**Background**

Repair shops and assembly lines fit M10 × 1.5 wire thread inserts into tapped holes in light-alloy parts. The tangless kind has a notch in each end coil and leaves nothing to break off. It needs its own installation tool: a bit for a power or hand screwdriver that winds the insert in, sets its depth and comes out again.

**Goals**

- Fit inserts 10, 15 and 20 mm long, all to the depth the user has set.
- Load by fingers alone, with nothing to press or hold.
- Load and release even when the oil has run out.
- Let the user replace worn driving parts with common hand tools.
- Works cost of at most €30.

**Constraints**

- Driver: ISO 1173 form E 6.3 bit holder, up to 800 rpm, right-hand drive.
- Insert: 12.0 to 12.5 mm outside when free, with wire about 1.6 mm deep radially. Fitted, it forms an M10 × 1.5 - 6H thread with a smallest bore of 8.38 mm.
- Hole: core 10.3 mm, 11.9 mm over the thread, lightly countersunk.
- Driving torque up to 1 Nm. The tool may meet the work with 500 N at the end of the feed, and the set depth must hold.
- In blind holes, at most 5 mm of free depth below the insert.
- Many holes lie beside ribs: nothing wider than 18 mm across, and at most 90 mm long overall.
- Workshop use among chips and cutting oil.
- 2,000 tools a year, from a small precision machining shop. Dies and moulds can't be paid off at that number, and pieces must go together without hand fitting.

The designer's answer:

## What the insert asks of the tool

The insert must be pulled by its leading coil. Pulled from there it winds smaller and follows the tapped thread; pushed from behind it would swell and jam. So a threaded mandrel carries the coil, and a hook near the nose drives the leading notch.

The hook must duck three times: under the wire as the insert is spun on, under the trailing notch, and again as the tool backs out.

Load cases:

- **Drive:** 1 Nm at a mean bite radius of 4.5 mm gives 1000 / 4.5 = 220 N on the hook.
- **Landing:** 500 N along the axis on the depth stop.
- **Loading:** finger force only, so the hook's spring should give about 1 N.

## Choices at the brief's limits

| Question | Chosen | Alternative | Why it loses |
|---|---|---|---|
| What lifts the hook | Rigid pawl on a pin, with a coil spring | Blade that bends, 20 mm long and 1.6 mm wide | For 1.1 N at 0.85 mm lift it must be 0.5 mm deep. Force goes with depth cubed, so 0.05 mm of error changes it by a third |
| Pin position | 1.5 mm off the axis | On the axis | The same pawl and spring would sit 1.5 mm deeper, with the spring pocket at 4.3 mm, through the 4.05 mm root radius |
| Depth stop | Two jammed nuts | Split clamp ring | An 18 mm circle leaves 4 mm around the thread; an M3 cap screw's head is 5.5 mm |
| | | Ring with a set screw | The screw burrs crests that a longer insert must pass |
| Nut size | 14 mm across flats | Common M10 nut, 16 mm | 16 / cos 30° = 18.5 mm over the corners |

## Getting the hook under the wire

The pawl is 1.6 mm thick in a 1.7 mm slot. It swings on a pin 13.8 mm from the nose. The hook is centred 4 mm from the nose in a thread groove, and its driving edge stands at radius 4.84 mm, just under the 4.975 mm crests. A 10° undercut makes the driving face nearly radial.

Wire arriving from the nose has to push the hook down by itself, so a lead tooth stands ahead of the hook, 5.0 mm from the axis. In the tightest insert it must sink to 4.19 mm, a drop of 0.81 mm.

A ramp over half the pawl's thickness would need at least 45° for that. Friction acts on both the ramp and the slot wall, so such a ramp locks at tan((90 − 45) / 2) = 0.41, which dry steel can reach. At 37° the limit is nearly 0.5, but the ramp lifts only 0.8 × tan 37° = 0.60 mm.

A lower pilot tooth at 4.55 mm therefore shares the work. Wire on the pilot sinks the lead tooth's foot under itself; a turn later, wire on the lead tooth sinks the hook. Both teeth are ramped on both sides, so neither catches a notch on the way out. The hook has a ramp on its trailing side for release.

The lead tooth limits the hook's height, since it has to clear the hole's 5.15 mm core radius.

## Spring and stops of the pawl

The spring sits between hook and pin, 5.8 mm ahead of the pin. Behind the pin, a compression spring under the pawl would push the hook down.

It gives 0.94 × 2 = 1.9 N at rest. At the hook that is 1.9 × 5.8 / 9.8 = 1.1 N, rising to 1.4 N at full swing. It is then 3.5 mm long, clear of its solid length of about 2.4 mm.

A heel behind the pin lands on the slot floor and sets the rest height. The toe lands there after 5° of swing.

## Where 1 Nm goes

In the tightest insert the wire fills the thread groove over the hook's 0.65 mm bite, at a mean width of 0.79 mm. That is 0.51 mm², so the contact carries 220 / 0.51 = 430 MPa. O1 at 58 HRC takes this, as it yields in compression at about 2,000 MPa.

The pin lies along the side load and can't resist it. The pawl leans on the slot wall instead, and the pin sees little more than the spring. In the shank, the 4.75 mm ball groove sees 16 × 1000 / (π × 4.75³) = 48 MPa.

## Setting depth for 10 to 20 mm inserts

The leading coil starts about 3.25 mm from the nose. A 20 mm insert ends at 23.25 mm, and one pitch of space puts the stop at 24.8 mm. The nuts are 13 and 7.5 mm long, so a 47 mm thread lets the stop face reach 26 mm. Toward the nose there is no limit, as both nuts run off.

Tightened with 5 Nm, the nuts press on each other with about 5000 / (0.2 × 10) = 2,500 N, five times the landing load. The stop nut meets the work with a round collar, which keeps the hexagon 6 mm away from it.

## Materials and processes for 2,000 a year

The cost aim decides where tool steel goes: only into the small pawl. The mandrel is alloy steel bar, and both nuts come from one size of hexagon bar.

| Piece | Material | Process | What it asks of the shape |
|---|---|---|---|
| Mandrel | 42CrMo4, 46 HRC, blackened | Turned and threaded, slot and hexagon milled, pin hole reamed, hardened | Vee run-out behind the thread; slot timed from the thread groove; round slot ends |
| Pawl | Tool steel O1, 58 HRC, blackened | Laser-cut from 2 mm sheet, hardened, ground | Flat faces that a wheel can reach; heights ground from the pivot hole |
| Stop nut, lock nut | C45, blackened | Sawn from 14 mm hexagon bar, turned, tapped | Stock hexagon; stop face and thread cut in one chucking |
| Spring | Spring steel | Bought: 1.4 outside, 0.2 wire, 6 mm free | Pocket of 1.5 mm |
| Pivot pin | Spring steel | Bought: ISO 8750, 2 × 6 | Ends 0.18 mm under the thread root |

The 0.1 mm of side play and the springy pin are there to take up what hardening does to the slot and hole, so that nothing is fitted by hand. The pawl's pivot hole is 2.15 mm, so the pin grips only the mandrel.

## Order of assembly

1. Clean and oil the slot, and drop the spring into its pocket.
2. Lay the pawl over it, hook toward the nose.
3. Press the pawl down, line the holes up with a slave pin, and press in the pivot pin with a shouldered punch that lands in the drill spot.
4. Check that the hook springs back.
5. Run on the lock nut, then the stop nut with its collar forward. Their threads sink the hook as an insert does.
6. Jam the nuts and drive a trial insert.

## Check against the brief

| Target | Verdict |
|---|---|
| Inserts 10 to 20 mm long | Met: needs 14.8 to 24.8 mm, stop reaches 26 mm |
| Catches free inserts of 12.0 to 12.5 mm | Partly missed: a centred one is bitten 0.2 to 0.45 mm, but above about 12.2 mm (estimate) it must be held centred |
| Loads by fingers | Partly missed: an insert over about 12.2 mm has to be held centred. The 1.1 to 1.4 N at the hook is to be tested |
| Works dry | Ramps slide up to a friction of nearly 0.5; to be tested |
| 1 Nm drive | To be tested: 430 MPa at the hook's contact in the tightest insert, more in a wider one; the slotted mandrel too |
| Depth holds at 500 N | 2,500 N of jamming force by calculation; to be tested |
| Enters the 10.3 mm core | 0.15 mm as drawn over the lead tooth with the tool centred; off centre the tooth can touch the core, so entry is to be tested |
| Free depth at most 5 mm | Met: about 3.3 mm |
| 18 mm across, 90 mm long | Met: 16.2 mm and 80 mm |
| E 6.3 holder, 800 rpm | Hexagon (6.35 mm across flats) and groove (4.75 mm) met; seating of the 17.5 mm shank in the holder, and running, to be tested |
| Worn parts replaceable | Partly missed: spanners and a pin punch take it apart, and pawl, spring and pin are spares, but refitting needs a slave pin and a shouldered punch, which aren't common tools. Both would have to come with each set of spares and add to its price; they aren't in the model yet, and the buyer must say whether that will do |
| Chips and cutting oil | Chips can stop the pawl and must be rinsed and brushed out with oil, as an air jet would throw them at the eyes. A brush hardly reaches under the pawl, so whether rinsing frees it there is to be tested; the blackening needs an oil film |
| No dies, moulds or hand fitting | No dies or moulds: met, as every piece is bought or cut from bar or sheet. No hand fitting: not shown until slots and pin holes are measured after hardening |
| €30 works cost | Not costed; served by bar stock, one hexagon size and tool steel in one small piece. Machining times and bought prices must be added up before release |

A 12.5 mm insert can slip about 4.65 − 4.19 = 0.46 mm aside, so the hook, and the lead tooth with it, would have to grow by more than 0.26 mm, and only 0.15 mm is left under the core. So the buyer must answer before release: can inserts be limited to the free diameter that a loading trial shows to catch unheld, about 12.2 mm?

Three more weak spots stay open. In the tightest insert the teeth clear the wire by only a few hundredths of a millimetre, so their steps must be ground within 0.02 mm, which the shop has yet to prove. The wall between the nose face and the slot's front recess is at most 0.6 mm thick, and a fall on the nose may damage it; a drop trial must show whether the nose has to grow, for which the free depth leaves 1.7 mm. And the collar's flat is 13 mm across, so a countersink wider than that spoils the depth; the buyer must name the widest in use.

design.py (build123d, millimetres) builds the pieces and their assembly, and ends with product, the parts list, where each made piece names the folder of its shop programs. Its other words: bodies: what moves as one, the first standing still; joins: how the copies of a body hold; joints: a tree, each at 0 in the pose drawn; after: joints that move first; holds_by: the pair that keeps a setting, or hand, or load; stops: copies that meet at the end of a range; springs: their two ends; order: each copy with the way it comes from, and how far; show: about six seconds of the product at work; stands: false if it is held, hung or bolted down; comes_out: pulls right out; spins: how it spins; part_of: the larger machine; yearly: how many are made in a year; spec: the ratings, loads, sizes and flows of such a product.

FILE: design.py
"""Installation tool for tangless wire thread inserts M10 x 1.5, with depth stop and 1/4 inch hexagon shank."""
from math import cos, radians, sin, tan

from build123d import *


# Mandrel and pawl: z runs from the nose to the shank, the slot opens toward +x, the pin lies along y.
LENGTH = 80
NOSE_D = 7.5
# DIN 13 M10 x 1.5 - 6g, right hand: takes the insert and both nuts
THREAD_D, PITCH = 10, 1.5
BODY_D, ROOT_D = 9.95, 8.1  # barrel and crests are turned in one pass, within 6g (9.73 to 9.97)
ROOT_FLAT, THREAD_ANGLE = 0.25, 60
THREAD_END = 47
NECK_Z, NECK_DEPTH = 46.8, 0.5  # vee between thread and barrel
BARREL_END, BARREL_CHAMFER = 62.5, 0.5
SHANK_AF, SHANK_D = 6.35, 7.1  # ISO 1173 E 6.3 bit shank
GROOVE_D, GROOVE_R, GROOVE_Z = 4.75, 2.4, LENGTH - 9.5  # ISO 1173 E 6.3 ball groove
END_D, END_CHAMFER = 4.7, 1

SLOT_W, SLOT_START = 1.7, 0.9  # 0.1 over the pawl, so that it swings freely after the quench
SLOT_L, SLOT_FLOOR = 24.5, -0.8  # blind slot, ending under the stop nut
RECESS_START, RECESS_L, RECESS_R, RECESS_FLOOR = 0.6, 2, 0.5, 2  # squares the slot's end for the pilot tooth
PIN_X, PIN_Z = 1.5, 13.8
SPOT_D, SPOT_Y, SPOT_ANGLE = 3, 3.6, 118  # drill spot at each end of the pin hole
PIN_D, PIN_L, PIN_END_D, PIN_LEAD = 2, 6, 1.9, 0.7  # ISO 8750 coiled spring pin, its ends under the thread root
PIN_BORE = 1.2
SPRING_Z, POCKET_D, POCKET_FLOOR = 8, 1.5, -2.8  # spring pocket, clear of the slot's walls
SPRING_D, SPRING_WIRE, SPRING_COILS, SPRING_FREE, SPRING_FITTED = 1.4, 0.2, 10, 6, 4  # catalogue spring
SPRING_RATE = 0.94  # N/mm

PAWL_T, PAWL_TIP, HEAD_END, TAIL_START = 1.6, 1.8, 6, 18
# The head crosses three thread grooves. Wire on the pilot tooth (z 1) sinks the feet of the lead tooth (z 2.5) under itself,
# and wire on the lead tooth sinks the hook (z 4), down to the 8.38 bore of a fitted M10 insert.
HOOK_Z, HOOK_L = 4, 1.5  # the hook stands in the middle of a thread groove
HOOK_FOOT = 5.25  # its back falls away ahead of the insert's second coil
HOOK_RAKE = 10  # degrees of undercut, which make the driving face radial
PILOT_X, LEAD_X, HOOK_X = 4.55, 5, 4.77  # heights over the axis, all inside the tapped hole's 10.3 core
PAWL_BACK = 3.5  # under the thread root
RAMP_ANGLE = 37  # degrees; the ramps slide dry, up to a friction of nearly 0.5
LEAD_CHAMFER = 0.2
PILOT_TIP, PILOT_W, PILOT_TAPER, CHIN_X = 1, 1.3, 0.4, 3  # the pilot tooth overhangs the blade's front, high in the slot
PAWL_L, TAIL_X, HEEL_L, BELLY_GAP = 22, 2.2, 2, 0.2  # the tail falls away to swing clear of insert and nuts
PIVOT_D, PIVOT_CHAMFER = 2.15, 0.15  # pivot hole with a lead-in, wider than any hole that the spring pin grips
PIVOT_X = PIN_X + 0.05  # set outward, as the spring holds the hole's floor side against the pin
SEAT_W, SEAT_R = 2, 0.2  # spring seat
PAWL_SWING = 5  # degrees to the toe's stop; the tightest insert takes 4.3

NUT_AF = 14  # ISO 691 spanner size; both nuts are tapped DIN 13 M10 x 1.5 - 6H
NUT_CHAMFER = 30  # degrees
NUT_MOUTH_D = 10.6  # countersink
STOP_L, COLLAR_D, COLLAR_L, COLLAR_CHAMFER = 13, 13.5, 6, 0.25
LOCK_L, LOCK_FACE_D = 7.5, 13
STOP_Z = 18.5  # nose to stop face, as set
NUT_BACK = 7.5  # full thread left behind the lock nut
STOP_TURN, LOCK_TURN = 5, -13  # degrees at which the nuts jam

NUT_CORNER = NUT_AF / 2 / cos(radians(30))
SEAT_X = POCKET_FLOOR + SPRING_FITTED
HOOK_FRONT, HOOK_REAR = HOOK_Z - HOOK_L / 2, HOOK_Z + HOOK_L / 2
RAMP_H, ROOT_X = PAWL_T / 2 * tan(radians(RAMP_ANGLE)), ROOT_D / 2
TEETH = [(PILOT_X, PILOT_TIP, PAWL_TIP), (LEAD_X, PAWL_TIP, HOOK_FRONT)]  # ridge, front, rear
# x and y of the hook's corners
HOOK_EDGE, HOOK_RIDGE = (HOOK_X, -PAWL_T / 2), (ROOT_X + RAMP_H, 0)
HOOK_ROOT = (ROOT_X, (HOOK_X - ROOT_X) * tan(radians(HOOK_RAKE)) - PAWL_T / 2)
STOP_FRONT = [(COLLAR_D / 2 - COLLAR_CHAMFER, 0), (COLLAR_D / 2, COLLAR_CHAMFER), (COLLAR_D / 2, COLLAR_L)]
LOCK_FRONT = [(LOCK_FACE_D / 2, 0)]


def mandrel_outline():
    """Radius and z of the turned outline, from the nose to the shank's end."""
    r = BODY_D / 2
    return [(NOSE_D / 2, 0), (r, r - NOSE_D / 2),
            (r, NECK_Z - NECK_DEPTH), (r - NECK_DEPTH, NECK_Z), (r, NECK_Z + NECK_DEPTH),
            (r, BARREL_END - BARREL_CHAMFER), (r - BARREL_CHAMFER, BARREL_END),
            (SHANK_D / 2, BARREL_END), (SHANK_D / 2, LENGTH - END_CHAMFER), (END_D / 2, LENGTH)]


def thread_groove(height):
    """The thread's groove from z = 0, where it lies on +x, up to this height."""
    rim = BODY_D / 2 + 0.1
    mouth = ROOT_FLAT / 2 + (rim - ROOT_D / 2) * tan(radians(THREAD_ANGLE / 2))
    with BuildPart() as groove:
        with BuildLine() as path:
            Helix(PITCH, height, ROOT_D / 2)
        with BuildSketch(Plane.XZ):
            Polygon((ROOT_D / 2, -ROOT_FLAT / 2), (rim, -mouth), (rim, mouth), (ROOT_D / 2, ROOT_FLAT / 2), align=None)
        sweep(path=path.line, is_frenet=True)
    return groove.part


def make_mandrel():
    start = HOOK_Z - 3 * PITCH
    turns, rest = divmod(THREAD_END - start, PITCH)
    full_turn, last_turn = thread_groove(PITCH), thread_groove(rest)
    with BuildPart() as mandrel:
        with BuildSketch(Plane.XZ):
            Polygon((0, 0), *mandrel_outline(), (0, LENGTH), align=None)
            with Locations((GROOVE_D / 2 + GROOVE_R, GROOVE_Z)):
                Circle(GROOVE_R, mode=Mode.SUBTRACT)
        revolve(axis=Axis.Z)
        # Shank flats
        with BuildSketch(Plane.XY.offset(BARREL_END)):
            Circle(BODY_D / 2)
            RegularPolygon(SHANK_AF / 2, 6, major_radius=False, mode=Mode.SUBTRACT)
        extrude(amount=LENGTH - BARREL_END, mode=Mode.SUBTRACT)
        # Thread that carries the insert's wire
        for turn in range(int(turns)):
            add(Pos(Z=start + turn * PITCH) * full_turn, mode=Mode.SUBTRACT)
        add(Pos(Z=THREAD_END - rest) * last_turn, mode=Mode.SUBTRACT)
        # Pawl slot
        with BuildSketch(Plane.YZ.offset(SLOT_FLOOR)):
            with Locations((0, SLOT_START + SLOT_L / 2)):
                SlotOverall(SLOT_L, SLOT_W, rotation=90)
        extrude(amount=BODY_D, mode=Mode.SUBTRACT)
        with BuildSketch(Plane.YZ.offset(RECESS_FLOOR)):
            with Locations((0, RECESS_START + RECESS_L / 2)):
                RectangleRounded(SLOT_W, RECESS_L, RECESS_R)
        extrude(amount=BODY_D, mode=Mode.SUBTRACT)
        # Spring pocket
        with BuildSketch(Plane.YZ.offset(POCKET_FLOOR)):
            with Locations((0, SPRING_Z)):
                Circle(POCKET_D / 2)
        extrude(amount=SLOT_FLOOR - POCKET_FLOOR, mode=Mode.SUBTRACT)
        # Pin hole, spotted through the crests at both ends
        cone = (SPOT_D - PIN_D) / 2 / tan(radians(SPOT_ANGLE / 2))
        with BuildSketch(Plane((PIN_X, 0, PIN_Z))):
            Polygon((0, 0), (PIN_D / 2, 0), (PIN_D / 2, SPOT_Y - cone), (SPOT_D / 2, SPOT_Y),
                    (SPOT_D / 2, BODY_D), (0, BODY_D), align=None)
            mirror(about=Plane.XZ)
        revolve(axis=Axis((PIN_X, 0, PIN_Z), (0, 1, 0)), mode=Mode.SUBTRACT)
    return mandrel.part


def pawl_outline():
    """x and z of the blade's corners. The heel stops it on the slot's floor at rest, the toe when it is pressed."""
    end, swing = PAWL_TIP + PAWL_L, radians(PAWL_SWING)
    toe = PIN_X + (SLOT_FLOOR - PIN_X + (PIN_Z - PAWL_TIP) * sin(swing)) / cos(swing)
    return [(toe, PAWL_TIP), (CHIN_X, PAWL_TIP), (CHIN_X + PAWL_TIP - PILOT_TIP, PILOT_TIP), (PILOT_X, PILOT_TIP),
            (PILOT_X, PAWL_TIP), (LEAD_X - LEAD_CHAMFER, PAWL_TIP), (LEAD_X, PAWL_TIP + LEAD_CHAMFER), (LEAD_X, HOOK_FRONT),
            (HOOK_X, HOOK_FRONT), (HOOK_X, HOOK_REAR), (ROOT_X, HOOK_FOOT),
            (PAWL_BACK, HEAD_END), (PAWL_BACK, TAIL_START), (TAIL_X, end),
            (SLOT_FLOOR, end), (SLOT_FLOOR, end - HEEL_L), (SLOT_FLOOR + BELLY_GAP, PIN_Z)]


def make_pawl():
    with BuildPart() as pawl:
        with BuildSketch(Plane.XZ):
            Polygon(*pawl_outline(), align=None)
            with Locations((SEAT_X, SPRING_Z)):
                RectangleRounded(SPRING_FITTED, SEAT_W, SEAT_R, align=(Align.MAX, Align.CENTER), mode=Mode.SUBTRACT)
            with Locations((PIVOT_X, PIN_Z)):
                Circle(PIVOT_D / 2, mode=Mode.SUBTRACT)
        extrude(amount=PAWL_T / 2, both=True)
        chamfer(pawl.edges().filter_by(GeomType.CIRCLE).group_by(SortBy.RADIUS)[-1].sort_by(Axis.Y)[0], PIVOT_CHAMFER)
        # Pilot and lead tooth are ramped on both sides, so that neither catches the wire's ends or notches, going on or backing out
        for ridge, front, rear in TEETH:
            with BuildSketch(Plane.XY.offset(front)):
                Polygon((ridge, 0), (ridge + RAMP_H, PAWL_T / 2), (ridge - RAMP_H, PAWL_T / 2), align=None)
                mirror(about=Plane.XZ)
            extrude(amount=rear - front, dir=(0, 0, 1), mode=Mode.SUBTRACT)
        # Hook: release ramp on one side, undercut driving face on the other
        with BuildSketch(Plane.XY.offset(HOOK_FRONT)):
            with Locations((ROOT_X, 0)):
                Rectangle(LEAD_X - ROOT_X, SLOT_W, align=(Align.MIN, Align.CENTER))
            Polygon(HOOK_ROOT, HOOK_EDGE, HOOK_RIDGE, (ROOT_X, PAWL_T / 2), align=None, mode=Mode.SUBTRACT)
        extrude(amount=HEAD_END - HOOK_FRONT, mode=Mode.SUBTRACT)
        # The tip's corners clear those of the slot
        with BuildSketch(Plane.YZ):
            Polygon((PILOT_W / 2, PILOT_TIP), (PAWL_T / 2, PILOT_TIP), (PAWL_T / 2, PILOT_TIP + PILOT_TAPER), align=None)
            mirror(about=Plane.YZ)
        extrude(amount=LEAD_X, dir=(1, 0, 0), mode=Mode.SUBTRACT)
    return pawl.part


def nut(length, front, back_d):
    """A tapped length of hexagon bar: front is its turned outline from the front face, back_d its rear face."""
    slope, sink = tan(radians(NUT_CHAMFER)), (NUT_MOUTH_D - THREAD_D) / 2
    (r, z), rim = front[-1], NUT_CORNER + 1
    with BuildPart() as body:
        with BuildSketch():
            RegularPolygon(NUT_CORNER, 6)
        extrude(amount=length)
        with BuildSketch(Plane.XZ):
            Polygon((THREAD_D / 2, sink), (NUT_MOUTH_D / 2, 0), *front, (rim, z + (rim - r) * slope),
                    (rim, length - (rim - back_d / 2) * slope), (back_d / 2, length),
                    (NUT_MOUTH_D / 2, length), (THREAD_D / 2, length - sink), align=None)
        revolve(axis=Axis.Z, mode=Mode.INTERSECT)
    return body.part


def make_stop_nut():
    return nut(STOP_L, STOP_FRONT, COLLAR_D)


def make_lock_nut():
    return nut(LOCK_L, LOCK_FRONT, LOCK_FACE_D)


def make_spring():
    with BuildPart() as spring:
        with BuildSketch():
            Circle(SPRING_D / 2)
            Circle(SPRING_D / 2 - SPRING_WIRE, mode=Mode.SUBTRACT)
        extrude(amount=SPRING_FITTED)
    return spring.part


def make_pivot_pin():
    with BuildPart() as pin:
        with BuildSketch(Plane.XZ):
            Polygon((PIN_BORE / 2, 0), (PIN_END_D / 2, 0), (PIN_D / 2, PIN_LEAD), (PIN_D / 2, PIN_L - PIN_LEAD),
                    (PIN_END_D / 2, PIN_L), (PIN_BORE / 2, PIN_L), align=None)
        revolve(axis=Axis.Z)
    return pin.part


AXIS_HEIGHT = NUT_CORNER * sin(radians(60 - LOCK_TURN))
LYING = Plane((0, 0, AXIS_HEIGHT), x_dir=(0, -1, 0), z_dir=(1, 0, 0)).location


def at(x, y, z):
    """A point of the mandrel, in the product's frame."""
    return list((LYING * Pos(x, y, z)).position)


if __name__ == "__main__":
    assembly = Compound(children=[
        LYING * make_mandrel(),  # Mandrel-1
        LYING * make_pawl(),  # Pawl-1
        LYING * Location((POCKET_FLOOR, 0, SPRING_Z), (0, 90, 0)) * make_spring(),  # Spring-1
        LYING * Location((PIN_X, PIN_L / 2, PIN_Z), (90, 0, 0)) * make_pivot_pin(),  # Pivot pin-1
        LYING * Location((0, 0, STOP_Z), (0, 0, STOP_TURN)) * make_stop_nut(),  # Stop nut-1
        LYING * Location((0, 0, STOP_Z + STOP_L), (0, 0, LOCK_TURN)) * make_lock_nut(),  # Lock nut-1
    ])

PER_MM = 360 / PITCH  # degrees of a nut for each mm along the thread
NUTS_OFF, NUTS_BACK = -(STOP_Z + STOP_L + LOCK_L) * PER_MM, NUT_BACK * PER_MM  # both off the nose; both at the thread's run-out


def thread(male, length):
    return [{"male": male, "d": THREAD_D, "pitch": PITCH, "from": [0, 0, 0], "to": [0, 0, length]}]


product = {
    "name": "Thread insert installation tool M10 x 1.5",
    "yearly": 2000,
    "pieces": {
        "Mandrel": {"folder": "mandrel", "material": "alloy steel 42CrMo4", "finish": "blackened steel", "threads": thread(True, THREAD_END)},
        "Pawl": {"folder": "pawl", "material": "tool steel O1", "finish": "blackened steel"},
        "Spring": {"bought": f"compression spring, wire {SPRING_WIRE}, outer {SPRING_D}, free length {SPRING_FREE}, "
                             f"{SPRING_COILS} active coils, {SPRING_RATE} N/mm", "material": "spring steel", "finish": "steel"},
        "Pivot pin": {"bought": f"coiled spring pin ISO 8750 {PIN_D} x {PIN_L}", "material": "spring steel", "finish": "blackened steel"},
        "Stop nut": {"folder": "stop_nut", "material": "steel C45", "finish": "blackened steel", "threads": thread(False, STOP_L)},
        "Lock nut": {"folder": "lock_nut", "material": "steel C45", "finish": "blackened steel", "threads": thread(False, LOCK_L)},
    },
    "bodies": {"mandrel": ["Mandrel-1", "Pivot pin-1", "Spring-1"], "pawl": ["Pawl-1"], "stop nut": ["Stop nut-1"], "lock nut": ["Lock nut-1"]},
    "joins": [["Pivot pin-1", "Mandrel-1", "press"]],  # the pin is over 2.1 when free and is drawn as squeezed
    "joints": [
        {"name": "hook", "type": "hinge", "on": "mandrel", "moves": "pawl", "at": at(PIN_X, 0, PIN_Z), "axis": [0, 0, -1], "range": [0, PAWL_SWING]},
        # A nut needs the other moved only as far as it goes itself, and the thread's run-out stops the lock nut
        {"name": "lock", "type": "screw", "on": "mandrel", "moves": "lock nut", "at": at(0, 0, STOP_Z + STOP_L), "axis": [1, 0, 0],
         "pitch": PITCH, "range": [NUTS_OFF, NUTS_BACK], "after": {"depth": NUTS_OFF},
         "comes_out": True, "holds_by": ["Stop nut-1", "Lock nut-1"]},
        {"name": "depth", "type": "screw", "on": "mandrel", "moves": "stop nut", "at": at(0, 0, STOP_Z), "axis": [1, 0, 0],
         "pitch": PITCH, "range": [NUTS_OFF, NUTS_BACK], "after": {"lock": NUTS_BACK},
         "comes_out": True, "holds_by": ["Lock nut-1", "Stop nut-1"]},
    ],
    "stops": [{"joint": "hook", "at": 0, "between": ["Pawl-1", "Mandrel-1"]},
              {"joint": "hook", "at": PAWL_SWING, "between": ["Pawl-1", "Mandrel-1"]}],
    "springs": [{"copy": "Spring-1", "from": ["mandrel", at(POCKET_FLOOR, 0, SPRING_Z)], "to": ["pawl", at(SEAT_X, 0, SPRING_Z)]}],
    "order": [{"put": ["Mandrel-1"]},
              {"put": ["Spring-1"], "from": [0, -1, 0], "travel": 12},
              {"put": ["Pawl-1"], "from": [0, -1, 0], "travel": 18},
              # A slave pin holds the holes in line; a shouldered punch, landing in the spot, sets the pin's depth
              {"put": ["Pivot pin-1"], "from": [0, 0, 1], "travel": 12},
              {"put": ["Lock nut-1"], "from": [-1, 0, 0], "travel": 42},
              {"put": ["Stop nut-1"], "from": [-1, 0, 0], "travel": 50}],
    "spins": {"axis": [-1, 0, 0], "at": at(0, 0, 0)},  # the driver turns it, and it feeds one pitch a turn
    "show": [{"move": {"lock": 1080}, "seconds": 1.2}, {"move": {"depth": 1080}, "seconds": 1.2},  # the stop is set for a longer insert
             {"move": {"hook": PAWL_SWING}, "seconds": 0.5}, {"move": {"hook": 0}, "seconds": 0.3},  # the hook ducks and catches
             {"move": {"spin": 1080}, "seconds": 1.5},  # driving in
             {"move": {"hook": PAWL_SWING}, "seconds": 0.2}, {"move": {"spin": 0}, "seconds": 1.1},  # backing out
             {"move": {"hook": 0}, "seconds": 0.2}],
    "stands": False,
    "part_of": "power screwdriver",  # a loose bit for any 1/4 inch driver
    "spec": {"size": [LENGTH, 16, 15.5], "grams": 50,
             "mates": [["Mandrel-1", "M10x1.5"], ["Mandrel-1", "ISO 1173 E 6.3 hexagon shank"]],
             "work": [{"drive": "hook", "by": "spring", "out": "hook", "travel": PAWL_SWING, "newtons": 10}],
             "loads": [{"on": "Pawl-1", "newtons": 220, "way": [0, 0, -1], "at": at((HOOK_X + ROOT_X) / 2, -PAWL_T / 2, HOOK_Z)},  # 1 N m of drive
                       {"on": "Stop nut-1", "newtons": 500, "way": [1, 0, 0], "at": at(0, 0, STOP_Z)}]},
}
